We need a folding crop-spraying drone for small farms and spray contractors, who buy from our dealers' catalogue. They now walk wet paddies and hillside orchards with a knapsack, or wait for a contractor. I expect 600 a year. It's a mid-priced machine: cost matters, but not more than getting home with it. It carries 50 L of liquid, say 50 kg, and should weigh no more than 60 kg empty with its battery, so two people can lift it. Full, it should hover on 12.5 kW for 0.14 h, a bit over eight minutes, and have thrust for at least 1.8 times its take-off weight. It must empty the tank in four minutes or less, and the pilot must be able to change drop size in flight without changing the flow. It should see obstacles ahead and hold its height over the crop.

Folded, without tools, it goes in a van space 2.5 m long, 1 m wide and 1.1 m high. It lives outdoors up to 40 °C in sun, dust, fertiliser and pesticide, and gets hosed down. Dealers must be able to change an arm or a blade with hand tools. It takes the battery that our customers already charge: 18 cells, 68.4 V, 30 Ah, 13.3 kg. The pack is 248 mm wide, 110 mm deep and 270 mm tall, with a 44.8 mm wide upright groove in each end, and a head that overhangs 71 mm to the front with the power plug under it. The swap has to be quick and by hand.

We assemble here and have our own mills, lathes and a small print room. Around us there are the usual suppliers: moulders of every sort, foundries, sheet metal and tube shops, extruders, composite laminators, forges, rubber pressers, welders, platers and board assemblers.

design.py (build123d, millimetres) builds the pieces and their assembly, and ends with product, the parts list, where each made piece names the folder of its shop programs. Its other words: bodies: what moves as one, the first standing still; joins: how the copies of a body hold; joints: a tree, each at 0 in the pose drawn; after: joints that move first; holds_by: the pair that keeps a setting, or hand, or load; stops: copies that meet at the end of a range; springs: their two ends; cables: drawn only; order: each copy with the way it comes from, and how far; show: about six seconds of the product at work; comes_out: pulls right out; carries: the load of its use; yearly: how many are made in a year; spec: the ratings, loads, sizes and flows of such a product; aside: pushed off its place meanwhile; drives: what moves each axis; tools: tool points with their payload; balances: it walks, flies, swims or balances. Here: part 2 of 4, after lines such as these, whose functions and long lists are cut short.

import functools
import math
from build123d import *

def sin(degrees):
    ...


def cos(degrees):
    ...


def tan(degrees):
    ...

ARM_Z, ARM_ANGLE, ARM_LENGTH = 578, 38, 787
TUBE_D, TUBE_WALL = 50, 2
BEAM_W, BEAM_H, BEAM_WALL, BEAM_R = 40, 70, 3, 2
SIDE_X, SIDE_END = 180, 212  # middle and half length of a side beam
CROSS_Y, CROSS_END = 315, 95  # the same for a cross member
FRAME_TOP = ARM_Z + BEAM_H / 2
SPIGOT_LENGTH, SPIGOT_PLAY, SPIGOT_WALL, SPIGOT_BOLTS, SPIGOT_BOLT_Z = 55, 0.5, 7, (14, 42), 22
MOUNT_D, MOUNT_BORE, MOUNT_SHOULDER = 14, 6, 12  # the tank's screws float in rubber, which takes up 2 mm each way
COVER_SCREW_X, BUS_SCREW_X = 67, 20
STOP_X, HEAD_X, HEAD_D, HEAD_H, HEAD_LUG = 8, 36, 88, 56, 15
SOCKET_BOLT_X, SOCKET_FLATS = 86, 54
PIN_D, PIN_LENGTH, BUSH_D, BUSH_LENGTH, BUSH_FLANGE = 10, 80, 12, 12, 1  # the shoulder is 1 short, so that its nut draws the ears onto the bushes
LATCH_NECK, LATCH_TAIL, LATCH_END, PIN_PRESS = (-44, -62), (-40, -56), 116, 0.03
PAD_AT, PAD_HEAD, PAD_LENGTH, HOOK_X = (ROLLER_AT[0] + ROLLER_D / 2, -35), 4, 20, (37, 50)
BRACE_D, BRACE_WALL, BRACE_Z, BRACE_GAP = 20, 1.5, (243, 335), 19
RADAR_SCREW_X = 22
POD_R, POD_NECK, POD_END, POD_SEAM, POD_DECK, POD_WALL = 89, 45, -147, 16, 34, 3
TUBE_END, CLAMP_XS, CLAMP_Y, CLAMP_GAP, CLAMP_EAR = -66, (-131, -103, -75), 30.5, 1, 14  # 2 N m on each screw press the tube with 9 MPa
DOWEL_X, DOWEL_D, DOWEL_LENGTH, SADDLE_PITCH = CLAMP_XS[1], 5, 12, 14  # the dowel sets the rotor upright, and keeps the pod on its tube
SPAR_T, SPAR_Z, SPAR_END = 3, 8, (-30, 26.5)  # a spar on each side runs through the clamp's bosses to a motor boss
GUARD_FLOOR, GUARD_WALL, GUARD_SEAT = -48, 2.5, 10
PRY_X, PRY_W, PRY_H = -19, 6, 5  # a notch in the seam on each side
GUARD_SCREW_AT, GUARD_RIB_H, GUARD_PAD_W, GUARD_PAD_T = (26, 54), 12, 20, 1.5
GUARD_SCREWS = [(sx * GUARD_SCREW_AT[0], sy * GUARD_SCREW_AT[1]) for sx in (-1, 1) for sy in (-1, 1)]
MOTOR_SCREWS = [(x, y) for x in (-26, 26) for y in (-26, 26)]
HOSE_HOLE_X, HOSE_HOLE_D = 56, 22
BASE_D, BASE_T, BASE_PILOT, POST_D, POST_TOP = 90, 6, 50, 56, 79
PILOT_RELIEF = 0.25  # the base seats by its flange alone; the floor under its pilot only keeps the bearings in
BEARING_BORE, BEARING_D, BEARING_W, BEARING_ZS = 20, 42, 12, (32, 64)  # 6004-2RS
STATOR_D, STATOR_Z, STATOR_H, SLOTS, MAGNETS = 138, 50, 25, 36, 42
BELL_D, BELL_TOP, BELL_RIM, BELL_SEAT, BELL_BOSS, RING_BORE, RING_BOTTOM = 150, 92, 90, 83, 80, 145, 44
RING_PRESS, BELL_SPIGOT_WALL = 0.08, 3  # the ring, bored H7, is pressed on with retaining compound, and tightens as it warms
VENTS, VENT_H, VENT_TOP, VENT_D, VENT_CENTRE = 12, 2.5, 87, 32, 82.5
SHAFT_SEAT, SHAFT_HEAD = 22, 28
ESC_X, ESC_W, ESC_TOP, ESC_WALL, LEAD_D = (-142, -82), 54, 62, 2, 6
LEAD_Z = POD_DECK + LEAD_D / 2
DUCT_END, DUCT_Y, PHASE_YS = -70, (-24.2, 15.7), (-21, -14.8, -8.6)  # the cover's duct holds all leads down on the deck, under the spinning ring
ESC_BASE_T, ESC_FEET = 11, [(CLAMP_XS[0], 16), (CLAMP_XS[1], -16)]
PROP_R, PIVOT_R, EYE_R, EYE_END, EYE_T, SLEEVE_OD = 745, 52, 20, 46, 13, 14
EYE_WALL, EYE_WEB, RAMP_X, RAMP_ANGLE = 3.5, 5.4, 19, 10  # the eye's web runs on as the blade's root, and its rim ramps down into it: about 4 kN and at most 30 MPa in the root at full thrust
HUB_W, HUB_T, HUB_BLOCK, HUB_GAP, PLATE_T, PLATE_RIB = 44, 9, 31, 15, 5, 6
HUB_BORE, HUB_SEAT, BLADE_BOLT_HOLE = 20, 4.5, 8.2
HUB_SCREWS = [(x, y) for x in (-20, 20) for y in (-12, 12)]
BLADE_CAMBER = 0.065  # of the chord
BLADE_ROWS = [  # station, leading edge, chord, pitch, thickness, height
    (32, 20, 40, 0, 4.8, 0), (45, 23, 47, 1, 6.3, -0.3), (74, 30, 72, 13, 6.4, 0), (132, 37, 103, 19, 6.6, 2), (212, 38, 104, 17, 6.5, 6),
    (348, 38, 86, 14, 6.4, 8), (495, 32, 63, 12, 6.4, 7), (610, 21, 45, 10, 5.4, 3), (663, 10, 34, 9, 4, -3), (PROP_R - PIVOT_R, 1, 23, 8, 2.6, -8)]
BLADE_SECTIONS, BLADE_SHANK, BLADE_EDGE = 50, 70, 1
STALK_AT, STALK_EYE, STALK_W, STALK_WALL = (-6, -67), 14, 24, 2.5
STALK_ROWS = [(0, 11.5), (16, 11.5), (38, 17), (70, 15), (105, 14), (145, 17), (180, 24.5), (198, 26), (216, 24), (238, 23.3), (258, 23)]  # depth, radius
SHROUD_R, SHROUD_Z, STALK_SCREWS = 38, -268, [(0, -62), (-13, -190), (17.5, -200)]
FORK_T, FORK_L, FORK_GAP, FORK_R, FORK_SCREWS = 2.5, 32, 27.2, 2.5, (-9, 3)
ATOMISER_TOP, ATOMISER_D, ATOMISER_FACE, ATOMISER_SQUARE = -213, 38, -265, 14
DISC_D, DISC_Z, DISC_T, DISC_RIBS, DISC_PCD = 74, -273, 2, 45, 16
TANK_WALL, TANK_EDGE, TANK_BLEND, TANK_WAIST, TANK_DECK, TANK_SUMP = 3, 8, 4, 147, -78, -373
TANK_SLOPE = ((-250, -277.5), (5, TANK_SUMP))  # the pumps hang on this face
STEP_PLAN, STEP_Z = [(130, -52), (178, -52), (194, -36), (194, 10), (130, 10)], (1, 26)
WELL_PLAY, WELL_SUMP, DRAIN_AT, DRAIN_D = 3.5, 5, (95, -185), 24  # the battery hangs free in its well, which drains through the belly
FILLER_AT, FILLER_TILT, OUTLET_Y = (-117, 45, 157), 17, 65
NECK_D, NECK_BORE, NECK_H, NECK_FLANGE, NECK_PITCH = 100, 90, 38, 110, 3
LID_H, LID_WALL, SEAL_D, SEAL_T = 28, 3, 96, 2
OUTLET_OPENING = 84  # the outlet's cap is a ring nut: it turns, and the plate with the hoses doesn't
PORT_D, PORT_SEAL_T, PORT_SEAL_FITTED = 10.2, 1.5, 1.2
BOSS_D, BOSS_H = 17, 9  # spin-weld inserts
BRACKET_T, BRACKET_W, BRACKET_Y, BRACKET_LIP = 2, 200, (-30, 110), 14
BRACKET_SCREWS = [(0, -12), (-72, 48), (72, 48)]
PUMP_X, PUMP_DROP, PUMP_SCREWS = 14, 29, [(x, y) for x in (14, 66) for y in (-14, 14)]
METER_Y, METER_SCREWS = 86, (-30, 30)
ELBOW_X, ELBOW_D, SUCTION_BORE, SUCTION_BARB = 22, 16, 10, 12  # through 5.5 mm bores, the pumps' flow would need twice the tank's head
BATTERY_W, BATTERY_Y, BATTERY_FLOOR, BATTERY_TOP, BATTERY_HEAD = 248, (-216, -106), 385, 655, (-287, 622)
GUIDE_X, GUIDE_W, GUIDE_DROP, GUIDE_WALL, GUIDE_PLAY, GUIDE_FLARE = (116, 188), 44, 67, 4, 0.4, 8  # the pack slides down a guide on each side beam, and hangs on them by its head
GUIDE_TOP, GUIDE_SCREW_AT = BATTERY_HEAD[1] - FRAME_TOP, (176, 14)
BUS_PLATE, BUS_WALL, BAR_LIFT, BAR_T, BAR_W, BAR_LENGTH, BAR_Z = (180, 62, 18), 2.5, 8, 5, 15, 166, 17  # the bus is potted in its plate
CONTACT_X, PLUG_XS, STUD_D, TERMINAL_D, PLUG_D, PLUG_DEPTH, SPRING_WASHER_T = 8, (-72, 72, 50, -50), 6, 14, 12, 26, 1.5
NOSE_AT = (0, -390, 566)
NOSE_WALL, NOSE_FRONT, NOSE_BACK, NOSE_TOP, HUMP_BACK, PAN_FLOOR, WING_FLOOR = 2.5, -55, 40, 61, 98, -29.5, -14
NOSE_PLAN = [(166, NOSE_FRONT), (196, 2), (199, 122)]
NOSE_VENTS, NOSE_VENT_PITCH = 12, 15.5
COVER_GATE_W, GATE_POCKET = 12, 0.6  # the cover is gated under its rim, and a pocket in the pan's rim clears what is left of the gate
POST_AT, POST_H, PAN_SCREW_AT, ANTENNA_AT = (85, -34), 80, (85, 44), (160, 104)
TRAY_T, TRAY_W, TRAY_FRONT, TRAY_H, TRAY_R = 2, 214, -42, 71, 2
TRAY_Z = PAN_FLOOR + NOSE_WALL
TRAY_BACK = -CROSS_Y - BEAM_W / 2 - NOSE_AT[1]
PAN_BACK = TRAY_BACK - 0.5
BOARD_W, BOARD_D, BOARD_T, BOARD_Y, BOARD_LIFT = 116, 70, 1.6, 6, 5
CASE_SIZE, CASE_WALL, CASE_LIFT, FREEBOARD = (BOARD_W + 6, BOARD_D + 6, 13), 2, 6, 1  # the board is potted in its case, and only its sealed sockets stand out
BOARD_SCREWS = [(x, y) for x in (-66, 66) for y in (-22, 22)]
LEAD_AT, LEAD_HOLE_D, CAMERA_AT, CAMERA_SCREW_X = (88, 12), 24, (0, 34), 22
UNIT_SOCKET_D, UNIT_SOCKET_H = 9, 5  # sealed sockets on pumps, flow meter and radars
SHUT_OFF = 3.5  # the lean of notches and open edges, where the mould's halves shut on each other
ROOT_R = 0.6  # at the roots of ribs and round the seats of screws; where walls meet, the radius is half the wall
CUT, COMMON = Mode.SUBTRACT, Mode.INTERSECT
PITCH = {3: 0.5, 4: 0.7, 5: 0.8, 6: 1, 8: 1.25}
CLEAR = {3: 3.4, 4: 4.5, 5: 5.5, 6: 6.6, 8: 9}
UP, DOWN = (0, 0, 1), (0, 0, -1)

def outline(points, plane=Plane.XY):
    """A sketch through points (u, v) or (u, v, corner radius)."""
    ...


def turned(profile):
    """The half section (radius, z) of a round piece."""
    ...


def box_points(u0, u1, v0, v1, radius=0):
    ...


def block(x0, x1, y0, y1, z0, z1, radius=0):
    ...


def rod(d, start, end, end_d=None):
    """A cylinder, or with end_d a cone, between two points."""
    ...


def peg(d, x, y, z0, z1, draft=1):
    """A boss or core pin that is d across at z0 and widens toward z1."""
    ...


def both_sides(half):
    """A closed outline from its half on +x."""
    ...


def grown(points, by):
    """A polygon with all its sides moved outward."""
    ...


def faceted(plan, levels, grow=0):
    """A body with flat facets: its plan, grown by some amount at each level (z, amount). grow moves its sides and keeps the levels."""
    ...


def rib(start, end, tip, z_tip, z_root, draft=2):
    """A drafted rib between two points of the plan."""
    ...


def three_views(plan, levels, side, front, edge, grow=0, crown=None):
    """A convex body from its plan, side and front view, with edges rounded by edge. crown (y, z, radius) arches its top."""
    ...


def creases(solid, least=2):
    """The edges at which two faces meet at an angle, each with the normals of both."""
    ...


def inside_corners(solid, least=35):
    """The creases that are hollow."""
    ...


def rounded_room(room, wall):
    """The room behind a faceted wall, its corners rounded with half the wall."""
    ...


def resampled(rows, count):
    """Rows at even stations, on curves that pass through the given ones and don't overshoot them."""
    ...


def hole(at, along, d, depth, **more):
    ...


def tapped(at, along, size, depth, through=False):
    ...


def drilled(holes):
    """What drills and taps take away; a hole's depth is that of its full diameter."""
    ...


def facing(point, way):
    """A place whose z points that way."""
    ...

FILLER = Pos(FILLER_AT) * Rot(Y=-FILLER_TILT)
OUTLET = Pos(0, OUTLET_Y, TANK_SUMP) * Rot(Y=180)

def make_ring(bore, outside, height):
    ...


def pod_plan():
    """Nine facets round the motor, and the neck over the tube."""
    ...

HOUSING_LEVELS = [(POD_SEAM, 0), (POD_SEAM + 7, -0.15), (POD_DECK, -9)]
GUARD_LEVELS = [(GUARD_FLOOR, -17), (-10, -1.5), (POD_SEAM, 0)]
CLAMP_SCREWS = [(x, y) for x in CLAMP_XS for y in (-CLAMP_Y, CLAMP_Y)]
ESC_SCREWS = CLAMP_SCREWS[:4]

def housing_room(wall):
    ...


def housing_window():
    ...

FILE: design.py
def housing_casting():
    root = POD_DECK - 1
    with BuildPart() as housing:
        add(faceted(pod_plan(), HOUSING_LEVELS))
        add(housing_room(POD_WALL), mode=CUT)
        # saddle: five ribs across and three along, on which the tube lies; two lugs stop its end
        add([rib((x, -CLAMP_Y), (x, CLAMP_Y), 3, CLAMP_GAP + 1, root, 1) for x in range(CLAMP_XS[0], CLAMP_XS[-1] + 1, SADDLE_PITCH)])
        add(peg(2 * DOWEL_D, DOWEL_X, 0, 23, root, 3))
        add([rib((POD_END + 10, y), (TUBE_END - 7, y), 3, z, root, 3) for y, z in ((-16, 17), (0, 23), (16, 17))])
        add([peg(8.8, x, y, CLAMP_GAP, root, 0.7) for x, y in CLAMP_SCREWS])
        add([peg(6.5, x, y, 23, root, 3) for x, y in ESC_FEET])
        add([rib((CLAMP_XS[-1], y), (TUBE_END + 4, y), 3, 12, root) for y in (-22, 22)])
        spar = [(CLAMP_XS[0], CLAMP_Y), (CLAMP_XS[-1], CLAMP_Y), SPAR_END]
        add([rib((x0, side * y0), (x1, side * y1), SPAR_T, SPAR_Z, root, 1) for side in (-1, 1) for (x0, y0), (x1, y1) in zip(spar, spar[1:])])
        # motor seat with its ribs and bosses
        add(peg(BASE_PILOT + 5, 0, 0, 26, root, 3))
        add([rib((26 * cos(a), 26 * sin(a)), (79 * cos(a), 79 * sin(a)), 2.5, 22, root - 1, 3) for a in (0, 90, -90)])
        add([peg(11, x, y, 18, root, 2) for x, y in MOTOR_SCREWS])
        add([peg(8, x, y, GUARD_SEAT, root, 2) for x, y in GUARD_SCREWS])
        add(rod(TUBE_D, (POD_END - 1, 0, 0), (TUBE_END, 0, 0)), mode=CUT)
        add(peg(BASE_PILOT + 0.1, 0, 0, BEARING_ZS[0] - PILOT_RELIEF, POD_DECK + 1, 3), mode=CUT)
        add(peg(37, 0, 0, BEARING_ZS[0] + 1, 25, 4), mode=CUT)
        add(housing_window(), mode=CUT)
        add([*(peg(3.2, x, y, POD_DECK - POD_WALL, 17, 2) for x, y in MOTOR_SCREWS), *(peg(3.2, x, y, CLAMP_GAP + 8, 0, 2) for x, y in CLAMP_SCREWS)], mode=CUT)  # cored for the drills
    return housing.part


def housing_holes():
    return [*(tapped((x, y, CLAMP_GAP), UP, 5, 12) for x, y in CLAMP_SCREWS), *(tapped((x, y, POD_DECK), DOWN, 3, 7) for x, y in ESC_SCREWS + ESC_FEET),
            *(tapped((x, y, POD_DECK), DOWN, 6, POD_DECK - 18, True) for x, y in MOTOR_SCREWS), *(tapped((x, y, GUARD_SEAT), UP, 4, 11) for x, y in GUARD_SCREWS),
            hole((DOWEL_X, 0, POD_DECK), DOWN, DOWEL_D - 0.2, DOWEL_LENGTH, ream=DOWEL_D - PIN_PRESS)]


def make_pod_housing():
    with BuildPart() as housing:
        add(housing_casting())
        add(drilled(housing_holes()), mode=CUT)
    return housing.part


def make_tube_clamp():
    x0, x1 = CLAMP_XS[0] - 6, CLAMP_XS[-1] + 6
    with BuildPart() as clamp:
        add(rod(TUBE_D + 6, (x0 - 1, 0, 0), (x1 + 1, 0, 0)))
        add(block(x0 - 1, x1 + 1, -40, 40, -CLAMP_GAP - 3.5, 0))
        add([peg(10, x, y, -CLAMP_EAR, 0, 2) for x, y in CLAMP_SCREWS])
        add([rib((x, -CLAMP_Y), (x, CLAMP_Y), 4, -CLAMP_EAR + 1, 0) for x in CLAMP_XS])
        add(faceted([p[:2] for p in box_points(x0, x1, -CLAMP_Y - 6, CLAMP_Y + 6)], [(-CLAMP_GAP, 0), (-30, -1)]), mode=COMMON)
        add(rod(TUBE_D, (x0 - 2, 0, 0), (x1 + 2, 0, 0)), mode=CUT)
        add([peg(CLEAR[5], x, y, -CLAMP_EAR, 0, 2) for x, y in CLAMP_SCREWS], mode=CUT)
    return clamp.part


def guard_room(wall):
    return faceted(pod_plan(), [(GUARD_FLOOR + wall, -17 + wall * 0.33), (-10 + wall * 0.2, -1.5), (POD_SEAM + 2, 0.1)], -wall)


def guard_wells(grow=0):
    return [peg(8.4 + 2 * grow, x, y, GUARD_SEAT - GUARD_WALL + grow, GUARD_FLOOR - (grow < GUARD_WALL), 0.7) for x, y in GUARD_SCREWS]


def guard_notch(length):
    half, low, top = TUBE_D / 2 + 3, -TUBE_D / 2 - 4, POD_SEAM + 1
    notch = both_sides([(half, low, half), (half + (top - low) * tan(SHUT_OFF), top)])
    return Solid.extrude(outline(notch, Plane.YZ.offset(POD_END + 19)), (-length, 0, 0))


def pry_notches():
    notch = outline([(PRY_X + x, POD_SEAM + z, r) for x, z, r in both_sides([(PRY_W / 2, -PRY_H, 1.5), (PRY_W / 2 + (PRY_H + 1) * tan(SHUT_OFF), 1, 0)])], Plane.XZ.offset(POD_R + 5))
    return Solid.extrude(notch, (0, 2 * (POD_R + 5), 0))


def make_pod_guard():
    with BuildPart() as guard:
        add(faceted(pod_plan(), GUARD_LEVELS))
        add(rounded_room(guard_room, GUARD_WALL), mode=CUT)
        add(guard_wells(GUARD_WALL))
        fillet(inside_corners(guard.part), GUARD_WALL / 2)
        # a pad and four ribs lead the stalk's loads to the screw wells
        (x, y), floor, half = GUARD_SCREW_AT, GUARD_FLOOR + GUARD_WALL, GUARD_PAD_W / 2
        add(block(-x, x, -half, half, floor, floor + GUARD_PAD_T))
        for side in (-1, 1):
            add([rib(*ends, 1.3, floor + GUARD_RIB_H, floor - 0.5, 0.6) for ends in (((side * x, -y), (side * x, y)), ((-x, side * half), (x, side * half)))])
        add(guard_wells(), mode=CUT)
        fillet(inside_corners(guard.part), ROOT_R)
        add([guard_notch(20), pry_notches()], mode=CUT)
        with Locations([*GUARD_SCREWS, *((STALK_AT[0] + x, 0) for x in FORK_SCREWS)]):
            Hole(CLEAR[4] / 2)
        with Locations((HOSE_HOLE_X, -1.5)):
            Hole(HOSE_HOLE_D / 2)
    return guard.part


BEARING_TOP = BEARING_ZS[1] + BEARING_W
BASE_BOTTOM = [(BASE_PILOT / 2 - 0.5, BEARING_ZS[0]), (BASE_PILOT / 2, BEARING_ZS[0] + 0.5), (BASE_PILOT / 2, POD_DECK), (BASE_D / 2 - 0.5, POD_DECK), (BASE_D / 2, POD_DECK + 0.5)]
BASE_TOP = [(BASE_D / 2, POD_DECK + BASE_T - 0.5), (BASE_D / 2 - 0.5, POD_DECK + BASE_T), (POST_D / 2 + 2, POD_DECK + BASE_T, 0.4), (POST_D / 2 + 2, STATOR_Z), (POST_D / 2 - 0.03, STATOR_Z),
            (POST_D / 2 - 0.03, POST_TOP - 1), (POST_D / 2 - 1, POST_TOP)]
BASE_BORE = [(18, POST_TOP), (18, BEARING_TOP), (BEARING_D / 2, BEARING_TOP), (BEARING_D / 2, BEARING_ZS[0] + 0.5), (BEARING_D / 2 + 0.5, BEARING_ZS[0])]


def motor_base_holes():
    return [hole((x, y, POD_DECK), UP, CLEAR[6], BASE_T + 1) for x, y in MOTOR_SCREWS]


def make_motor_base():
    with BuildPart() as base:
        revolve(turned(BASE_BOTTOM + BASE_TOP + BASE_BORE), Axis.Z)
        add(drilled(motor_base_holes()), mode=CUT)
    return base.part


SPACER_H = BEARING_ZS[1] - BEARING_ZS[0] - BEARING_W
BUSHES = {"outer spacer": (37, BEARING_D - 0.1, SPACER_H), "inner spacer": (BEARING_BORE + 0.2, 24.5, SPACER_H), "blade sleeve": (8.2, SLEEVE_OD - 0.1, HUB_GAP)}  # bore, outside, length


def make_bush(kind):
    with BuildPart() as bush:
        add(make_ring(*BUSHES[kind]))
        chamfer([e for e in bush.edges().filter_by(GeomType.CIRCLE) if e.radius > BUSHES[kind][0] / 2 + 0.1], 0.3)
    return bush.part


SHAFT_END = BEARING_ZS[0] + 0.5
SHAFT_PROFILE = [(BEARING_BORE / 2 - 0.8, SHAFT_END), (BEARING_BORE / 2, SHAFT_END + 0.8), (BEARING_BORE / 2, BEARING_TOP + 1), (SHAFT_SEAT / 2 + 0.02, BEARING_TOP + 3), (SHAFT_SEAT / 2 + 0.02, BELL_TOP),
                 (SHAFT_HEAD / 2 - 0.03, BELL_TOP), (SHAFT_HEAD / 2 - 0.03, BELL_TOP + 3.5), (SHAFT_HEAD / 2 - 0.5, BELL_TOP + 4)]
SHAFT_HOLE = tapped((0, 0, SHAFT_END), UP, 8, 17)


def make_motor_shaft():
    with BuildPart() as shaft:
        revolve(turned([(0, SHAFT_END), *SHAFT_PROFILE, (0, BELL_TOP + 4)]), Axis.Z)
        add(drilled([SHAFT_HOLE]), mode=CUT)
    return shaft.part


BELL_SPIGOT_R = (RING_BORE + RING_PRESS) / 2
BELL_UNDER = [(BELL_SPIGOT_R - 0.5, BEARING_TOP), (BELL_SPIGOT_R, BEARING_TOP + 0.5), (BELL_SPIGOT_R, BELL_SEAT), (BELL_D / 2, BELL_SEAT)]
BELL_OVER = [(BELL_D / 2, BELL_RIM - 1), (BELL_D / 2 - 1, BELL_RIM), (38, BELL_TOP)]
BELL_ROOM = RING_BORE / 2 - BELL_SPIGOT_WALL
BELL_POCKETS = [(13, BELL_ROOM, BELL_BOSS), (30, BELL_ROOM, VENT_TOP), (30, 50, VENT_TOP + 1)]  # inner radius, outer radius, ceiling


def bell_holes():
    return [tapped((x, y, BELL_TOP), DOWN, 6, BELL_TOP - BELL_BOSS, True) for x, y in HUB_SCREWS]


def make_motor_bell():
    with BuildPart() as bell:
        revolve(turned([(SHAFT_SEAT / 2, BEARING_TOP), *BELL_UNDER, *BELL_OVER, (SHAFT_SEAT / 2 + 0.5, BELL_TOP), (SHAFT_SEAT / 2, BELL_TOP - 0.5)]), Axis.Z)
        for inner, outer, ceiling in BELL_POCKETS:
            with BuildSketch(Plane.XY.offset(ceiling)):
                Circle(outer)
                Circle(inner, mode=CUT)
            extrude(amount=BEARING_TOP - ceiling, mode=CUT)
        with BuildSketch(Plane.XY.offset(VENT_TOP)):
            with PolarLocations(VENT_CENTRE, VENTS):
                Circle(VENT_D / 2)
        extrude(amount=-VENT_H, mode=CUT)
        add(drilled(bell_holes()), mode=CUT)
    return bell.part


ESC_PLAN = [p[:2] for p in box_points(*ESC_X, -ESC_W / 2, ESC_W / 2)]


def esc_body(inset):
    return faceted(ESC_PLAN, [(POD_DECK - (inset > 0), 0), (ESC_TOP - 7 - inset * 0.4, -1), (ESC_TOP - 1.5 - inset, -5.5 + inset * 0.6)], -inset)


def esc_duct(end, grow=0):
    low, top = POD_DECK - (grow < ESC_WALL), POD_DECK + LEAD_D + grow
    left, right = ([(y + side * (grow + (LEAD_Z - z) * tan(SHUT_OFF)), z, r) for z, r in ((low, 0), (top, ESC_WALL / 2))] for side, y in zip((-1, 1), DUCT_Y))
    return Solid.extrude(outline(left + right[::-1], Plane.YZ.offset(ESC_X[1] - 4)), (end - ESC_X[1] + 4, 0, 0))


def esc_notches(length):
    """For the lamp, and for the leads."""
    half, low, top = 19.5, POD_DECK - 1, POD_DECK + 19
    lamp = outline(both_sides([(half + (top - low) * tan(SHUT_OFF), low), (half, top, 2)]), Plane.YZ.offset(ESC_X[0] + 4))
    return [Solid.extrude(lamp, (-length, 0, 0)), esc_duct(DUCT_END + length)]


def make_controller_cover():
    with BuildPart() as cover:
        add([esc_body(0), esc_duct(DUCT_END, ESC_WALL)])
        add([faceted([p[:2] for p in box_points(x - 5, x + 5, -CLAMP_Y - 4, CLAMP_Y + 4)], [(POD_DECK, 0), (POD_DECK + 2.5, -0.1)]) for x in CLAMP_XS[:2]])
        add([rib((x, -19), (x, 19), 1.6, ESC_TOP, ESC_TOP - 2.5, 4) for x in range(ESC_X[0] + 12, ESC_X[1] - 8, 9)])
        add([rib((ESC_X[0] + 8, y), (ESC_X[1] - 8, y), 1.6, ESC_TOP, ESC_TOP - 2.5, 4) for y in (-7, 7)])
        fillet(inside_corners(cover.part), ESC_WALL / 4)
        add(rounded_room(esc_body, ESC_WALL), mode=CUT)
        add(esc_notches(5), mode=CUT)
        with Locations(ESC_SCREWS):
            Hole(CLEAR[3] / 2)
    return cover.part


# ======== Propeller

def hub_outline():
    return outline(box_points(-PIVOT_R - EYE_R - 1, PIVOT_R + EYE_R + 1, -HUB_W / 2, HUB_W / 2, 14))


def make_rotor_hub():
    with BuildPart() as hub:
        extrude(hub_outline(), HUB_T)
        add(block(-HUB_BLOCK, HUB_BLOCK, -HUB_W / 2, HUB_W / 2, 0, HUB_T + HUB_GAP))
        with BuildSketch():
            Circle(SHAFT_HEAD / 2)
        extrude(amount=HUB_SEAT, mode=CUT)
        Hole(HUB_BORE / 2)
        with Locations(HUB_SCREWS):
            Hole(CLEAR[6] / 2)
        with Locations((-PIVOT_R, 0), (PIVOT_R, 0)):
            Hole(4)  # tapped M8
    return hub.part


def plate_ribs():
    return [block(-PIVOT_R - 5, PIVOT_R + 5, side * (HUB_W / 2 - 3), side * HUB_W / 2, 0, PLATE_T + PLATE_RIB) for side in (-1, 1)]


def make_hub_plate():
    with BuildPart() as plate:
        extrude(hub_outline(), PLATE_T)
        add(plate_ribs())
        Hole(HUB_BORE / 2)
        with Locations(HUB_SCREWS):
            Hole(CLEAR[6] / 2)
        with Locations((-PIVOT_R, 0), (PIVOT_R, 0)):
            Hole(BLADE_BOLT_HOLE / 2)
    return plate.part


def airfoil(row, hand, along, side):
    """The point of a blade section at a share of its chord: on its upper face (side 1), its camber line (0) or its lower face (-1)."""
    station, leading, chord, pitch, thick, height = row
    blunt = math.exp(-(station / BLADE_SHANK) ** 4)  # a flat bar at the root turns into the aerofoil
    bar, foil = math.sqrt(1 - (2 * along - 1) ** 6), 1.2 * math.sqrt(along / (along + 0.1)) * (1 - along ** 4) ** 5
    edge = BLADE_EDGE / 2 * math.sqrt(along)
    half = edge + (thick / 2 - edge) * (blunt * bar + (1 - blunt) * foil)
    y = leading - along * chord * cos(pitch)
    return Vector(station, hand * y, height + y * tan(pitch) + 4 * BLADE_CAMBER * (1 - blunt) * chord * along * (1 - along) + side * half)


def blade_wing(hand):
    """One skin from the trailing edge round the nose and back, closed by the edge's land, the root and the tip."""
    turns = [((1 - cos(a)) / 2, math.copysign(1, a)) for a in range(-180, 181, 15)]
    skin = Face.make_surface_from_array_of_points([[airfoil(row, hand, *turn) for turn in turns] for row in resampled(BLADE_ROWS, BLADE_SECTIONS)], 0.02, min_deg=3, max_deg=3)
    *ends, lower, upper = skin.edges().sort_by(SortBy.LENGTH)
    caps = [Face(Wire([end, Edge.make_line(end @ 1, end @ 0)])) for end in ends]
    return Solid(Shell([skin, Face.make_surface_from_curves(lower, upper.reversed()), *caps])).fix()


@functools.cache
def make_blade(hand):
    """About its pivot, pointing along x. The neck stops on the hub's block at both ends of the fold."""
    neck, inner, far = PIVOT_R - HUB_BLOCK, EYE_R - EYE_WALL, EYE_END + 1
    mirrored = lambda half: half + [(p[0], -p[1], *p[2:]) for p in reversed(half)]
    with BuildSketch(Plane.XY.offset(EYE_WEB / 2)) as web:
        add(outline(mirrored([(-inner, -inner, inner - 2), (12, -inner), (RAMP_X, EYE_WALL - neck), (far, EYE_WALL - neck)])))
        Circle(SLEEVE_OD / 2 + EYE_WALL, mode=CUT)
    groove = Solid.extrude_taper(web.sketch.face(), (0, 0, EYE_T / 2), -2)
    with BuildPart() as blade:
        extrude(outline(mirrored([(-EYE_R, -EYE_R, EYE_R - 2), (12, -EYE_R, 10), (RAMP_X, -neck), (EYE_END, -neck, 8)])), EYE_T / 2, taper=1, both=True)
        ramps = mirrored([(-far, EYE_T / 2), (RAMP_X, EYE_T / 2), (far, EYE_T / 2 - (far - RAMP_X) * tan(RAMP_ANGLE))])
        extrude(outline(ramps, Plane.XZ), far, both=True, mode=COMMON)
        add([groove, groove.mirror(Plane.XY)], mode=CUT)
        add(blade_wing(hand))
        Hole(SLEEVE_OD / 2 + 0.05)
    return blade.part


# ======== Atomiser stalk

def fork_blank():
    """A cheek's side view, from the pivot."""
    return [(-FORK_L / 2, GUARD_FLOOR - STALK_AT[1] + 1), (-FORK_L / 2, -12, 11), (FORK_L / 2, -12, 11), (FORK_L / 2, GUARD_FLOOR - STALK_AT[1] + 1)]


def make_stalk_fork():
    top, inner, outer = GUARD_FLOOR - STALK_AT[1], FORK_GAP / 2, FORK_GAP / 2 + FORK_T
    with BuildPart() as fork:
        extrude(outline(both_sides([(inner, top - FORK_T, FORK_R), (inner, -12), (outer, -12), (outer, top, FORK_R + FORK_T)])[:4] +
                        [(-outer, top, FORK_R + FORK_T), (-outer, -12), (-inner, -12), (-inner, top - FORK_T, FORK_R)], Plane.YZ), FORK_L / 2, both=True)
        extrude(outline(fork_blank(), Plane.XZ), outer + 1, both=True, mode=COMMON)
        add(rod(CLEAR[6], (0, -outer - 1, 0), (0, outer + 1, 0)), mode=CUT)
        with Locations([(x, 0) for x in FORK_SCREWS]):
            Hole(CLEAR[4] / 2)
    return fork.part


def stalk_skin(inset):
    """The stalk's outside, or with inset the room in it: a waisted body of revolution under a flat-sided eye with a heel that stops it upright."""
    heel = GUARD_FLOOR - STALK_AT[1] - FORK_T
    points = [Vector(r - inset, 0, -depth) for depth, r in STALK_ROWS]
    mouth, sunk = SHROUD_Z - (inset > 0), 0.65 * inset
    flare = [points[-1] - Vector(0, 0, 1 + sunk), (SHROUD_R - inset, 0, SHROUD_Z + STALK_WALL - sunk), (SHROUD_R - inset, 0, mouth), (0, 0, mouth)]
    rest = [points[-1], *map(Vector, flare), Vector(0, 0, 0), points[0]]
    section = Face(Wire([Edge.make_spline(points, [Vector(DOWN)] * 2), *(Edge.make_line(a, b) for a, b in zip(rest, rest[1:]))]))
    if inset:
        section = section.fillet_2d(STALK_WALL / 2, [section.vertices().sort_by_distance(corner)[0] for corner in flare[:2]])
    e = STALK_EYE - inset
    eye = [(-e, -e, e * 0.6), (e, -e, e * 0.6), *([(e, e, e * 0.6)] if inset else [(e + 1.5, heel, 1), (e - 3, heel, 1), (e - 5, e, 1)]), (-e, e, e - 0.1)]
    with BuildPart() as skin:
        extrude(outline(eye, Plane.XZ), STALK_W / 2 - inset, taper=1, both=True)
        if inset:
            fillet(skin.faces().filter_by(Axis.Y).edges(), STALK_WALL / 2)
        revolve(section, Axis.Z)
        if not inset:
            fillet(inside_corners(skin.part), STALK_WALL / 2)
    return skin.part


def stalk_wells(side, grow=0):
    return [rod(6.4 + 2 * grow, (x, side * (3 - grow), z), (x, side * 30, z), 7.2 + 2 * grow) for x, z in STALK_SCREWS]


def stalk_window():
    """Lets the hose and the lead in."""
    return Solid.extrude(outline([(-4.6, -178, 3), (0, -178.2), (4.6, -178, 3), (4.6, -114, 3), (0, -113.8), (-4.6, -114, 3)], Plane.YZ.offset(5)), (70, 0, 0))


def make_stalk_shell(side):
    """Half of a stalk. The screws pass through the half on -y into the other."""
    room, skin = STALK_ROWS[-1][1] - 1.5, stalk_skin(0)
    with BuildPart() as inside:
        add(rod(11, (0, 0, 0), (0, side * STALK_W / 2, 0), 11.5))
        add([rod(10, (x, 0, z), (x, side * 30, z), 10.8) if side < 0 else rod(6.4, (x, 0, z), (x, side * 30, z), 7.2) for x, z in STALK_SCREWS])
        for z in (ATOMISER_TOP - 5, ATOMISER_TOP - 11):  # two ribs grip the motor above and below its flange
            revolve(turned([(ATOMISER_D / 2, z - 1), (room, z - 1.1), (room, z + 1.1), (ATOMISER_D / 2, z + 1)]), Axis.Z)
        add(Pos(Z=ATOMISER_TOP + 2.5) * Rot(X=-90 * side) * rib((-6, 0), (6, 0), 1.5, ATOMISER_SQUARE / 2 + 0.05, 30, 1))  # bears on the motor's square
    with BuildPart() as shell:
        add(skin)
        add(stalk_skin(STALK_WALL).cut(*inside.part.solids()), mode=CUT)
        add(block(-50, 50, 0, -side * 50, SHROUD_Z - 5, 25), mode=CUT)
        fillet(inside_corners(shell.part).sort_by(Axis.X)[:-1], ROOT_R)  # the outermost boss runs into the wall
        add(rod(6.45, (0, 0, 0), (0, side * 13, 0), 6.15), mode=CUT)
        add(stalk_window(), mode=CUT)
        if side < 0:
            add(stalk_wells(side), mode=CUT)
        add([rod(3.2, (x, -4, z), (x, 0, z)) if side < 0 else rod(2.5, (x, 0, z), (x, 11, z), 2.25) for x, z in STALK_SCREWS], mode=CUT)
    return shell.part


DISC_SCREWS = [(DISC_PCD / 2 * cos(a), DISC_PCD / 2 * sin(a)) for a in range(45, 360, 90)]


def make_atomiser_disc():
    with BuildPart() as disc:
        add(peg(DISC_D - 0.1, 0, 0, -DISC_T, 0, 1.5))
        with BuildSketch():
            with PolarLocations(DISC_D / 2 - 8.5, DISC_RIBS):
                Rectangle(16, 1)
        extrude(amount=2)
        add([peg(6.6, x, y, ATOMISER_FACE - DISC_Z, -1) for x, y in DISC_SCREWS])
        with Locations(DISC_SCREWS):
            Hole(CLEAR[3] / 2)
    return disc.part


# ======== Tank

def tank_bodies(grow):
    """Belly, waist, the two shoulders, the saddle and ledge between these, and a step at the foot of each shoulder."""
    body = functools.partial(three_views, edge=TANK_EDGE, grow=grow)
    lobe, upward = [(40, -83), (116, -83), (198, -21), (198, 180), (165, 208), (40, 208)], [(-20, 0.3), (200, -3.5)]
    fx, _, fz = FILLER_AT
    pad = lambda x: (x, fz + (x - fx) * tan(FILLER_TILT))
    return [body(both_sides([(129, -246), (TANK_WAIST - 3, -227), (TANK_WAIST - 3, 185), (86, 256)]), [(-400, -4), (-60, 0.2)],
                 [(-250, TANK_DECK), *TANK_SLOPE, (128, TANK_SUMP), (270, -300), (270, TANK_DECK)], both_sides([(64, TANK_SUMP), (160, -312), (160, TANK_DECK)])),
            body(both_sides([(118, -89), (TANK_WAIST, -67), (TANK_WAIST, 188), (86, 266)]), [(-150, 0), (60, 0)],
                 [(-90, -112), (280, -112), (280, 34), (-66, 34), (-87, 14)], both_sides([(170, -130), (170, 50)])),
            body(lobe, upward, [(-92, 0), (215, 0), (215, 108), (172, 147), (-57, 147), (-92, 94)], [(48, -10), (204, -10), (204, 108), (165, 150), (61, 150), (51, 100)]),
            body([(-x, y) for x, y in lobe], upward, [(-92, 0), (215, 0), (215, 108), (128, 182), (-22, 182), (-57, 150), (-92, 94)], [(-204, -10), (-45, -10), (-48, 150), pad(-54), pad(-180), (-204, 107)]),
            body(both_sides([(100, -70), (100, 232), (80, 258)]), upward, [(-72, -15), (262, -15), (262, 96), (188, 143), (-48, 126), (-72, 106)], both_sides([(110, -18), (110, 160)])),
            body(both_sides([(80, -79), (80, 0)]), upward, [(-86, -10), (10, -10), (10, 84), (-56, 84), (-86, 53)], both_sides([(90, -18), (90, 160)])),
            *(body([(side * x, y) for x, y in STEP_PLAN], upward, box_points(-90, 30, *STEP_Z), box_points(-220, 220, -15, 60)) for side in (1, -1))]


WELL_FLOOR = BATTERY_FLOOR - WELL_SUMP - FRAME_TOP


def battery_well(grow):
    floor, (y0, y1) = WELL_FLOOR, BATTERY_Y
    plan = grown(box_points(-BATTERY_W / 2, BATTERY_W / 2, y0, y1), WELL_PLAY)
    return three_views(plan, [(floor - 20, -0.3), (-40, 3)], box_points(y0 - 20, y1 + 20, floor, -50), box_points(-150, 150, floor - 10, -45), TANK_EDGE, grow)


@functools.cache
def tank_skin(grow):
    belly, waist, right, left, saddle, ledge, *steps = tank_bodies(grow)
    with BuildPart() as skin:
        add(saddle)
        for body in (ledge, right, left, waist, belly, *steps):
            add(body)
            fillet(list(creases(skin.part)), TANK_BLEND - grow)
        add(battery_well(-grow), mode=CUT)
        deck = skin.faces().filter_by(Plane.XY).filter_by(lambda face: face.inner_wires())[0]
        fillet(deck.inner_wires()[0].edges(), 5.5 + grow)
        add(peg(DRAIN_D - 2 * grow, *DRAIN_AT, WELL_FLOOR + 1, TANK_SUMP, 6), mode=CUT)
        fillet(list(creases(skin.part)), 7 + grow)
    return skin.part


def make_tank():
    with BuildPart() as tank:
        add(tank_skin(0))
        add(tank_skin(-TANK_WALL), mode=CUT)
        add([place * rod(NECK_BORE, (0, 0, -TANK_WALL - 2), (0, 0, 2)) for place in (FILLER, OUTLET)], mode=CUT)
    return tank.part


NECK_THREAD, LID_THREAD = (NECK_H - 20, NECK_H - 6), (NECK_H - 18, NECK_H - 5)  # M100 x 3
NECK_PROFILE = [(NECK_D / 2 + 0.55, 3), (NECK_D / 2 + 0.4, NECK_THREAD[0] - 3), (NECK_D / 2, NECK_THREAD[0]), (NECK_D / 2, NECK_THREAD[1])]

def make_tank_neck():
    """Spin-welded to the tank, as filler and as outlet."""
    with BuildPart() as neck:
        revolve(turned([(NECK_BORE / 2, 0), (NECK_FLANGE / 2, 0), (NECK_FLANGE / 2 - 0.05, 3), *NECK_PROFILE, (SEAL_D / 2, NECK_THREAD[1]), (SEAL_D / 2 - 0.1, NECK_H), (NECK_BORE / 2 + 0.4, NECK_H)]), Axis.Z)
    return neck.part


LID_CEILING, LID_CREST = NECK_H + SEAL_T, NECK_D / 2 - 0.54 * NECK_PITCH
LID_TOP, OUTLET_PORTS = LID_CEILING + LID_WALL, [(-ELBOW_X, -8), (ELBOW_X, -8), (0, 20)]


def make_lid(outlet):
    """The outlet's cap is deeper by its plate."""
    rim, r, ceiling = LID_CEILING - LID_H, NECK_D / 2, LID_TOP if outlet else LID_CEILING
    top = ceiling + LID_WALL
    with BuildPart() as lid:
        revolve(turned([(0, ceiling), (LID_CREST - 0.1, ceiling), (LID_CREST, LID_THREAD[1]), (r, LID_THREAD[1]), (r, LID_THREAD[0]), (r + 0.9, rim), (r + 3.6, rim), (r + 3, top, 2), (0, top)]), Axis.Z)
        for a in range(0, 360, 45):  # grip lugs, and ribs on the filler cap
            add([Rot(Z=a) * rib((r + 2.5, y), (r + 11.5, y), 1.8, top - 1, rim, 0.8) for y in (-4, 4)])
            if not outlet:
                add(Rot(Z=a) * rib((16, 0), (r - 2, 0), 2, top + 3, top - 1, 3))
        Hole(OUTLET_OPENING / 2 if outlet else PORT_D / 2)
    return lid.part


def make_outlet_plate():
    """Its rib centres it in the ring nut."""
    r = OUTLET_OPENING / 2 - 0.5
    with BuildPart() as plate:
        revolve(turned([(0, LID_CEILING), (SEAL_D / 2 - 0.2, LID_CEILING), (SEAL_D / 2 - 0.3, LID_TOP), (r, LID_TOP), (r - 0.2, LID_TOP + 5), (r - 2, LID_TOP + 5), (r - 2.2, LID_TOP), (0, LID_TOP)]), Axis.Z)
        with Locations(OUTLET_PORTS[:2]):
            Hole((ELBOW_D + 0.2) / 2)
        with Locations(OUTLET_PORTS[2]):
            Hole(PORT_D / 2)
    return plate.part


def bracket_holes():
    return [*((x, y, CLEAR[5]) for x, y in BRACKET_SCREWS), *((side * (PUMP_X + x), y, CLEAR[4]) for side in (-1, 1) for x, y in PUMP_SCREWS), *((x, METER_Y, CLEAR[4]) for x in METER_SCREWS)]


def bracket_plan(front):
    return outline(both_sides([(BRACKET_W / 2, front), (BRACKET_W / 2, 50, 10), (50, BRACKET_Y[1], 10)]))


def make_pump_bracket():
    (y0, y1), t = BRACKET_Y, BRACKET_T
    with BuildPart() as bracket:
        extrude(outline([(y0, t, 2 * t), (y0, t - BRACKET_LIP), (y0 + t, t - BRACKET_LIP), (y0 + t, 0, t), (y1, 0), (y1, t)], Plane.YZ), BRACKET_W / 2, both=True)
        extrude(bracket_plan(y0 - 1), 2 * BRACKET_LIP, both=True, mode=COMMON)
        for x, y, d in bracket_holes():
            with Locations((x, y)):
                Hole(d / 2)
    return bracket.part


# ======== Battery guide, power bus and nose

def guide_section():
    """A foot on the side beam, the tongue, and a strut against the beam's inner face. The leads run behind the tongue."""
    (tongue, end), beam, wall = GUIDE_X, SIDE_X - BEAM_W / 2, GUIDE_WALL
    return [(tongue, -GUIDE_DROP), (beam, -GUIDE_DROP), (beam, wall - GUIDE_DROP), (tongue + wall, wall - GUIDE_DROP), (tongue + wall, -3), (tongue + wall + 3, 0),
            (end, 0), (end, GUIDE_TOP), (tongue + 1, GUIDE_TOP), (tongue, GUIDE_TOP - 3)]


def guide_holes():
    return [hole((GUIDE_SCREW_AT[0], side * GUIDE_SCREW_AT[1], GUIDE_TOP), DOWN, CLEAR[4], GUIDE_TOP + 1) for side in (-1, 1)]


def make_battery_guide():
    with BuildPart() as guide:
        extrude(outline(guide_section(), Plane.XZ), GUIDE_W / 2, both=True)
        add(drilled(guide_holes()), mode=CUT)
    return guide.part


def tub(size, wall=0, short=0):
    """The outside of a potting box, or with wall the room in it."""
    length, width, high = size
    floor = outline(box_points(wall - length / 2, length / 2 - wall, wall - width / 2, width / 2 - wall, 4 - wall), Plane.XY.offset(wall))
    box = Solid.extrude_taper(floor, (0, 0, high - wall - short), -0.7 if wall else 0.7)
    return box.fillet(wall / 2, box.edges().group_by(Axis.Z)[0]) if wall else box


def make_bus_plate():
    """Ribs carry the busbars, and bosses keep the bolts away from them."""
    bolts, reach = [(x, 0) for x in (-BUS_SCREW_X, BUS_SCREW_X)], BAR_Z + BAR_W / 2
    with BuildPart() as plate:
        add(tub(BUS_PLATE))
        add(tub(BUS_PLATE, BUS_WALL), mode=CUT)
        add([rib((side * x, -reach), (side * x, reach), 1.5, BAR_LIFT, BUS_WALL - 0.5) for side in (-1, 1) for x in (35, 61, 81)])
        add([peg(11, x, y, BAR_LIFT + BAR_T, BUS_WALL - 0.5) for x, y in bolts])
        fillet(inside_corners(plate.part), ROOT_R)
        add([peg(CLEAR[5], x, y, 0, BAR_LIFT + BAR_T) for x, y in bolts], mode=CUT)
    return plate.part


def busbar_holes():
    """The terminals are soldered in, and the contact is bolted on from behind."""
    return [hole((x, 0, 0), (0, -1, 0), d, BAR_T + 1) for x, d in (*((x, STUD_D + 0.1) for x in PLUG_XS), (CONTACT_X, CLEAR[6]))]


def make_busbar():
    with BuildPart() as bar:
        Box(BAR_LENGTH, BAR_T, BAR_W, align=(Align.CENTER, Align.MAX, Align.CENTER))
        add(drilled(busbar_holes()), mode=CUT)
    return bar.part


@functools.cache
def cover_skin(inset):
    """The flat shoulders and the arched hump between them."""
    body = functools.partial(three_views, edge=4, grow=-inset)
    with BuildPart() as skin:
        add(body(both_sides(NOSE_PLAN), [(-30, 0.8), (90, -2.4)], box_points(-80, 140, -20, NOSE_TOP), box_points(-220, 220, -25, 80)))
        add(body(both_sides([(112, NOSE_FRONT + 4), (146, 40), (146, HUMP_BACK)]), [(20, 1.5), (120, -2.5)], box_points(-80, 140, 30, 110),
                 both_sides([(150, 25), (150, 52), (116, 108)]), crown=(95, -232, 330)))
        fillet(list(creases(skin.part)), NOSE_WALL / 2 + inset)
    return skin.part


COVER_SCREWS = [*((x, POST_AT[1], TRAY_Z + TRAY_T + POST_H) for x in (-POST_AT[0], POST_AT[0])),
                *((x, -CROSS_Y - NOSE_AT[1], FRAME_TOP - NOSE_AT[2]) for x in (-COVER_SCREW_X, COVER_SCREW_X))]


def cover_wells(grow=0):
    """Screw wells, small at the front and flared at the back, and the finger recess between the rear ones."""
    wells = [peg(10 + 2 * grow, x, y, z + NOSE_WALL - grow, 105, 2 if y < 0 else 11) for x, y, z in COVER_SCREWS]
    return [*wells, faceted([p[:2] for p in box_points(-24, 24, 52, 64)], [(91 - grow, 0), (105, 3)], grow)]


def cover_open_back():
    """The shoulders run on as flat wings over the hinges."""
    ceiling = NOSE_TOP - NOSE_WALL - 0.2
    room = Solid.extrude(outline([(NOSE_BACK + 0.5, -1), (170, -1), (170, ceiling), (NOSE_BACK + 0.5 + (ceiling + 1) * tan(SHUT_OFF), ceiling, NOSE_WALL / 2)], Plane.YZ.offset(-250)), (500, 0, 0))
    return room.cut(*cover_wells(NOSE_WALL + 0.1)[2:4])


def make_nose_cover():
    with BuildPart() as cover:
        add(cover_skin(0))
        walls = [rib((side * 100, NOSE_BACK - 1.2), (side * 200, NOSE_BACK - 1.2), 1.2, -1, 105, 0.55) for side in (-1, 1)]
        add(cover_skin(NOSE_WALL).cut(*cover_wells(NOSE_WALL), *walls), mode=CUT)
        add(block(-220, 220, -80, 140, -30, 0), mode=CUT)
        fillet(inside_corners(cover.part), NOSE_WALL / 2)
        add(cover_wells(), mode=CUT)
        fillet(inside_corners(cover.part), ROOT_R)
        add(cover_open_back(), mode=CUT)
        add(block(-136, 136, HUMP_BACK + 2.5, 140, 40, 70, 2), mode=CUT)  # the battery's head lies between the wings
        with Locations([p[:2] for p in COVER_SCREWS]):
            Hole(CLEAR[4] / 2)
        with Locations([(side * ANTENNA_AT[0], ANTENNA_AT[1]) for side in (-1, 1)]):
            Hole(4.1)
    return cover.part


@functools.cache
def pan_skin(inset):
    body = functools.partial(three_views, edge=4, grow=-inset)
    with BuildPart() as skin:
        add(body(both_sides([*NOSE_PLAN[:2], (197, NOSE_BACK)]), [(-30, -4), (30, 4)], box_points(-80, 80, WING_FLOOR, 20), box_points(-220, 220, -25, 25)))
        add(body(both_sides([(122, NOSE_FRONT + 1), (122, 90)]), [(-40, -6), (20, 2)], box_points(-80, 100, PAN_FLOOR, 12), box_points(-220, 220, -35, 15)))
        fillet(list(creases(skin.part)), NOSE_WALL / 2 + inset)
    return skin.part


PAN_SCREWS = [(side * x, y) for x, y in (POST_AT, PAN_SCREW_AT) for side in (-1, 1)]
CAMERA_SCREWS = [(CAMERA_AT[0] + side * CAMERA_SCREW_X, CAMERA_AT[1]) for side in (-1, 1)]


def pan_vents():
    return [Pos((k - (NOSE_VENTS - 1) / 2) * NOSE_VENT_PITCH, 0) * faceted([p[:2] for p in box_points(-3.5, 3.5, NOSE_FRONT - 5, NOSE_FRONT + 9)], [(-6, 0), (-35, 1)]) for k in range(NOSE_VENTS)]


def pan_open_back():
    edge, low, top = PAN_BACK, -35, 1
    return Solid.extrude(outline([(edge - (top - TRAY_Z) * tan(SHUT_OFF), top), (edge, TRAY_Z), (edge, low), (100, low), (100, top)], Plane.YZ.offset(-250)), (500, 0, 0))


def gate_pocket():
    half = COVER_GATE_W / 2 + 1
    return faceted(box_points(-half, half, NOSE_FRONT - 1, NOSE_FRONT + NOSE_WALL + 1), [(-GATE_POCKET, 0), (GATE_POCKET, 2 * GATE_POCKET)])


def make_nose_pan():
    with BuildPart() as pan:
        add(pan_skin(0))
        add(pan_skin(NOSE_WALL), mode=CUT)
        add(block(-220, 220, -80, 100, 0, 30), mode=CUT)
        add([gate_pocket(), pan_open_back()], mode=CUT)
        add(pan_vents(), mode=CUT)
        for places, d in ((PAN_SCREWS, CLEAR[4]), (CAMERA_SCREWS, CLEAR[3]), ([LEAD_AT], LEAD_HOLE_D)):
            with Locations(places):
                Hole(d / 2)
    return pan.part


TRAY_FLANGE_HOLES = [(end * (CROSS_END - back), ARM_Z - NOSE_AT[2] + z * SPIGOT_BOLT_Z) for end in (-1, 1) for back in SPIGOT_BOLTS for z in (-1, 1)]


def tray_holes():
    return [*((*p, CLEAR[4]) for p in PAN_SCREWS[:2]), *((*p, 5.4) for p in PAN_SCREWS[2:]), *((x, y + BOARD_Y, 4.2) for x, y in BOARD_SCREWS),
            *((*p, CLEAR[3]) for p in CAMERA_SCREWS), (*LEAD_AT, LEAD_HOLE_D)]


def make_tray():
    z, back, t = TRAY_Z, TRAY_BACK, TRAY_T
    with BuildPart() as tray:
        extrude(outline([(TRAY_FRONT, z), (back, z, TRAY_R + t), (back, z + TRAY_H), (back - t, z + TRAY_H), (back - t, z + t, TRAY_R), (TRAY_FRONT, z + t)], Plane.YZ), TRAY_W / 2, both=True)
        for x, y, d in tray_holes():
            with Locations((x, y)):
                Hole(d / 2)
        add([rod(CLEAR[5], (x, back - t - 1, z), (x, back + 1, z)) for x, z in TRAY_FLANGE_HOLES], mode=CUT)
    return tray.part


def make_hub_board():
    with BuildPart() as board:
        with BuildSketch():
            RectangleRounded(BOARD_W, BOARD_D, 3)
        extrude(amount=BOARD_T)
    return board.part


def make_board_case():
    with BuildPart() as case:
        add(tub(CASE_SIZE))
        with BuildSketch():
            for x, y in BOARD_SCREWS[2:]:
                with Locations((0, y)):
                    SlotCenterToCenter(2 * x, 9)
        extrude(amount=CASE_WALL)
        add(tub(CASE_SIZE, CASE_WALL), mode=CUT)
        add([peg(3, x, y, BOARD_LIFT, CASE_WALL - 0.5, 2) for x in (-38, 38) for y in (-30, 30)])  # the board lies on these
        fillet(inside_corners(case.part), ROOT_R)
        with Locations(BOARD_SCREWS):
            Hole(CLEAR[3] / 2)
    return case.part


# ======== Bought parts, modelled simply

def hexagon(across, z0, z1):
    return Solid.extrude(outline([(across / 2 / cos(30) * cos(a), across / 2 / cos(30) * sin(a)) for a in range(0, 360, 60)], Plane.XY.offset(z0)), (0, 0, z1 - z0))


@functools.cache
def make_standard(name):
    """A screw, nut or washer by the name of its standard."""
    kind, size = name.split()
    d, length = (*(float(v) for v in size.lstrip("M").split("x")), 0)[:2]
    cap = {3: (5.5, 3, 2.5), 4: (7, 4, 3), 5: (8.5, 5, 4), 6: (10, 6, 5), 8: (13, 8, 6)}  # head, its height, key
    button = {2.9: (5.5, 2.4, 2), 3: (5.7, 1.65, 2), 4: (7.6, 2.2, 2.5), 5: (9.5, 2.75, 3), 6: (10.5, 3.3, 4), 8: (14, 4.4, 5)}
    nut = {4: (7, 3.2, 5), 5: (8, 4.7, 6.2), 6: (10, 5.2, 7), 8: (13, 6.8, 9.2)}  # across flats, height of the hexagon, height
    washer = {4: (4.3, 9, 0.8), 6: (6.4, 12, 1.6), 8: (8.4, 16, 1.6), 10: (10.5, 20, 2)}
    with BuildPart() as part:
        if kind in ("ISO4762", "ISO7380", "TAPPING"):
            across, high, key = (cap if kind == "ISO4762" else button)[d]
            crown = [(across / 2, high * 0.9), (across * 0.45, high)] if kind == "ISO4762" else [(across / 2, high * 0.2), (across * 0.4, high * 0.7), (key * 0.62, high)]
            tip = [(0.3, -length), (d / 2, 0.8 * d - length)] if kind == "TAPPING" else [(d * 0.4, -length), (d / 2, d * 0.1 - length)]
            revolve(turned([(0, -length), *tip, (d / 2, 0), (across / 2, 0), *crown, (0, high)]), Axis.Z)
            add(hexagon(key, high * 0.4, high), mode=CUT)
        elif kind == "ISO10511":
            across, body, high = nut[d]
            add([hexagon(across, 0, body), rod(across * 0.93, (0, 0, body), (0, 0, high), across * 0.8)])
            Hole(d / 2)
        elif kind == "ISO4035":
            add(hexagon({6: 10, 8: 13, 10: 16}[d], 0, d / 2))
            Hole(d / 2)
        elif kind == "ISO2338":
            revolve(turned([(0, 0), (d * 0.4, 0), (d / 2, d * 0.1), (d / 2, length - d * 0.1), (d * 0.4, length), (0, length)]), Axis.Z)
        elif kind == "CLINCH":
            revolve(turned([(2, -0.9), (2.7, -0.9), (2.7, 0), (3.95, 0), (3.95, 2), (2, 2)]), Axis.Z)
        elif kind == "STANDOFF":
            add(make_ring(d, 4.2, length))
        else:
            add(make_ring(*washer[d]))
    return part.part


def thread(size, start, end, male=False, pitch=None):
    return {"male": male, "d": size, "pitch": pitch or PITCH[size], "from": list(start), "to": list(end)}


def threads_of(holes):
    return [thread(h["tap"], h["at"], Vector(h["at"]) + Vector(h["along"]) * h["tap_depth"]) for h in holes if "tap" in h]


def make_hinge_bush():
    bore, r = PIN_D / 2 + 0.02, (BUSH_D + PIN_PRESS) / 2
    with BuildPart() as bush:
        revolve(turned([(bore, 0), (9, 0), (9, BUSH_FLANGE), (r, BUSH_FLANGE), (r, BUSH_LENGTH - 0.5), (r - 0.4, BUSH_LENGTH), (bore, BUSH_LENGTH)]), Axis.Z)
    return bush.part


def make_hinge_pin():
    r = PIN_D / 2 - 0.02
    with BuildPart() as pin:
        revolve(turned([(0, -PIN_LENGTH - 13), (3.3, -PIN_LENGTH - 13), (4, -PIN_LENGTH - 12.3), (4, -PIN_LENGTH), (r - 0.3, -PIN_LENGTH), (r, 0.3 - PIN_LENGTH), (r, 0), (8, 0), (8, 6.3), (7.3, 7), (0, 7)]), Axis.Z)
        add(hexagon(5, 3, 7), mode=CUT)
    return pin.part


def make_latch_pad():
    with BuildPart() as pad:
        add([hexagon(10, 0, PAD_HEAD), rod(6, (0, 0, -PAD_LENGTH), (0, 0, 0))])
    return pad.part


TUBE_LENGTH = ARM_LENGTH + TUBE_END - HEAD_X


def make_arm_tube(lean):
    """The pod's dowel has one hole for a left arm and one for a right arm, which stand off the cross bolt by the lean of the hinge."""
    dowel = ARM_LENGTH + DOWEL_X - HEAD_X
    with BuildPart() as tube:
        with BuildSketch(Plane.YZ):
            Circle(TUBE_D / 2)
            Circle(TUBE_D / 2 - TUBE_WALL, mode=CUT)
        extrude(amount=TUBE_LENGTH)
        with Locations((SOCKET_BOLT_X - HEAD_X, 0)):
            Hole(CLEAR[5] / 2)
        add([Rot(X=side * lean) * rod(DOWEL_D + 0.1, (dowel, 0, TUBE_D / 2 - 4), (dowel, 0, TUBE_D)) for side in (-1, 1)], mode=CUT)
    return tube.part


def make_tank_mount():
    """A grommet with one thick flange, about the beam's inner face; the tank's boss slides down its cone."""
    r, thick = MOUNT_D / 2, SIDE_X - BEAM_W / 2 - TANK_WAIST - BOSS_H
    with BuildPart() as mount:
        revolve(turned([(MOUNT_BORE / 2, -BEAM_WALL - 2), (r, -BEAM_WALL - 2), (r + 1.5, -BEAM_WALL), (r, -BEAM_WALL), (r, 0), (r + 3, 0), (r + 3, 1), (r - 1, thick), (MOUNT_BORE / 2, thick)]), Axis.Z)
    return mount.part


def make_tank_screw():
    """About its shoulder, which seats on the tank's insert."""
    with BuildPart() as screw:
        revolve(turned([(0, -8), (2, -8), (2.5, -7.5), (2.5, 0), (MOUNT_BORE / 2, 0), (MOUNT_BORE / 2, MOUNT_SHOULDER), (5, MOUNT_SHOULDER), (5, MOUNT_SHOULDER + 4.5, 0.5), (0, MOUNT_SHOULDER + 4.5)]), Axis.Z)
        add(hexagon(3, MOUNT_SHOULDER + 2, MOUNT_SHOULDER + 4.5), mode=CUT)
    return screw.part


def make_grommet(d, t):
    r = d / 2
    with BuildPart() as grommet:
        revolve(turned([(r - 2, -t - 1), (r + 0.8, -t - 1), (r + 0.8, -t), (r, -t), (r, 0), (r + 2, 0), (r + 2, 1.5, 1), (r - 2, 1.5)]), Axis.Z)
    return grommet.part


TOOTH_W, YOKE_R = 4.5, 50


def make_stator_core():
    """Laminations on their spoked carrier, through whose holes the motor's screws are reached."""
    with BuildPart() as core:
        with BuildSketch(Plane.XY.offset(STATOR_Z)):
            Circle(STATOR_D / 2)
            Circle(STATOR_D / 2 - 2, mode=CUT)
            with PolarLocations(STATOR_D / 2 - 1, SLOTS, 180 / SLOTS):
                Rectangle(4, 2.5, mode=CUT)
            with PolarLocations((YOKE_R + STATOR_D / 2) / 2 - 1, SLOTS):
                Rectangle(STATOR_D / 2 - YOKE_R, TOOTH_W)
            Circle(YOKE_R)
            with PolarLocations(38, 8):
                Circle(7, mode=CUT)
            Circle(POST_D / 2, mode=CUT)
        extrude(amount=STATOR_H)
    return core.part


def make_stator_winding():
    """A coil on each tooth, the ring that joins them, and the three terminals."""
    z0, z1 = STATOR_Z, STATOR_Z + STATOR_H
    with BuildPart() as coil:
        extrude(outline(box_points(-4.2, 4.2, z0 - 4.5, z1 + 4.5, 4), Plane.YZ.offset(YOKE_R + 1)), 15)
        add(block(0, STATOR_D, -TOOTH_W / 2, TOOTH_W / 2, z0, z1), mode=CUT)
    with BuildPart() as winding:
        with PolarLocations(0, SLOTS):
            add(coil.part)
        revolve(turned(box_points(YOKE_R + 2, YOKE_R + 6, z0 - 6, z0 - 3)), Axis.Z)
        add(block(-54, -46, PHASE_YS[0] - 2, PHASE_YS[-1] + 2, LEAD_Z - 1, z0 - 5))
    return winding.part


def make_magnet_ring():
    with BuildPart() as ring:
        with BuildSketch(Plane.XY.offset(STATOR_Z)):
            Circle(RING_BORE / 2 + 1)
            Circle(STATOR_D / 2 + 0.6, mode=CUT)
            with PolarLocations(RING_BORE / 2 - 2, MAGNETS):
                Rectangle(3.8, 1.6, mode=CUT)
        extrude(amount=STATOR_H)
        revolve(turned(box_points(RING_BORE / 2, BELL_D / 2, RING_BOTTOM, BELL_SEAT)), Axis.Z)
    return ring.part


ESC_FRONT = ESC_X[1] - 5


def make_speed_controller():
    """Potted power stage with its three capacitors."""
    with BuildPart() as unit:
        add(block(ESC_X[0] + 5, ESC_FRONT, -24, 24, POD_DECK, POD_DECK + ESC_BASE_T, 2))
        add([rod(12.5, (x, -12.5, POD_DECK + 16), (x, 12.5, POD_DECK + 16)) for x in (-125, -111, -97)])
        with Locations(ESC_FEET):
            Hole(CLEAR[3] / 2)
    return unit.part


def make_pod_lamp():
    with BuildPart() as lamp:
        extrude(outline(box_points(-19, 19, POD_DECK + 1, POD_DECK + 18.5, 3), Plane.YZ.offset(ESC_X[0] + 5)), -6)
    return lamp.part


def make_atomiser_motor():
    """The fixed part, with its hose nut and the hollow shaft that feeds the disc."""
    top, r = ATOMISER_TOP, ATOMISER_D / 2
    with BuildPart() as motor:
        revolve(turned([(1.5, top + 18), (5, top + 18), (5, top + 9), (3, top + 9), (3, top), (r, top), (r, top - 6.1), (r + 1.2, top - 6.1), (r + 1.2, top - 9.9), (r, top - 9.9), (r, top - 27),
                        (3, top - 27), (3, ATOMISER_FACE - 2), (1.5, ATOMISER_FACE - 2)]), Axis.Z)
        with BuildSketch(Plane.XY.offset(top)):
            Rectangle(ATOMISER_SQUARE, ATOMISER_SQUARE)
            Circle(2, mode=CUT)
        extrude(amount=5)
    return motor.part


ATOMISER_HOLES = [tapped((x, y, ATOMISER_FACE), UP, 3, 7) for x, y in DISC_SCREWS]


def make_atomiser_rotor():
    with BuildPart() as rotor:
        revolve(turned(box_points(3.05, 17.5, ATOMISER_FACE, ATOMISER_TOP - 27.2)), Axis.Z)
        add(drilled(ATOMISER_HOLES), mode=CUT)
    return rotor.part


def unit_sockets(places):
    return [place * rod(UNIT_SOCKET_D, (0, 0, -1), (0, 0, UNIT_SOCKET_H)) for place in places]


SADDLE_TOP, RADAR_SIZE, RADAR_T = 13, (-37, 37, -16, 64), 22
RADAR_SOCKETS = [facing((0, 30, SADDLE_TOP), DOWN), facing((RADAR_SIZE[0], 24, SADDLE_TOP + 8), (-1, 0, 0))]
RADAR_HOLES = [tapped((x, 0, SADDLE_TOP), UP, 4, 11) for x in (-RADAR_SCREW_X, RADAR_SCREW_X)]


def make_radar():
    """About the brace that carries it; it looks along z."""
    x0, x1, y0, y1 = RADAR_SIZE
    lugs = [(x, y) for x in (x0 + 2, x1 - 2) for y in (y0 + 1, y1 - 1)]
    with BuildPart() as radar:
        add(block(*RADAR_SIZE, SADDLE_TOP, SADDLE_TOP + RADAR_T, 12))
        fillet(radar.edges().group_by(Axis.Z)[-1], 3)
        add([rod(17, (x, y, SADDLE_TOP), (x, y, SADDLE_TOP + 12)) for x, y in lugs])
        add([rod(6, (x * 1.08, y + math.copysign(3, y), SADDLE_TOP + 12), (x * 1.08, y + math.copysign(3, y), SADDLE_TOP + 14.5)) for x, y in lugs])
        add(unit_sockets(RADAR_SOCKETS))
        add(drilled(RADAR_HOLES), mode=CUT)
    return radar.part


def make_saddle():
    with BuildPart() as saddle:
        add(rod(16, (0, 0, 6.5), (0, 0, SADDLE_TOP)))
        add(rod(BRACE_D, (-10, 0, 0), (10, 0, 0)), mode=CUT)
        Hole(CLEAR[4] / 2)
    return saddle.part


def hose_port(barb, start, end):
    """A barb, and the nut that clamps the hose on it."""
    return [rod(barb, start, end), rod(2 * barb - 0.5, Vector(end) - (Vector(end) - Vector(start)).normalized() * 9, end)]
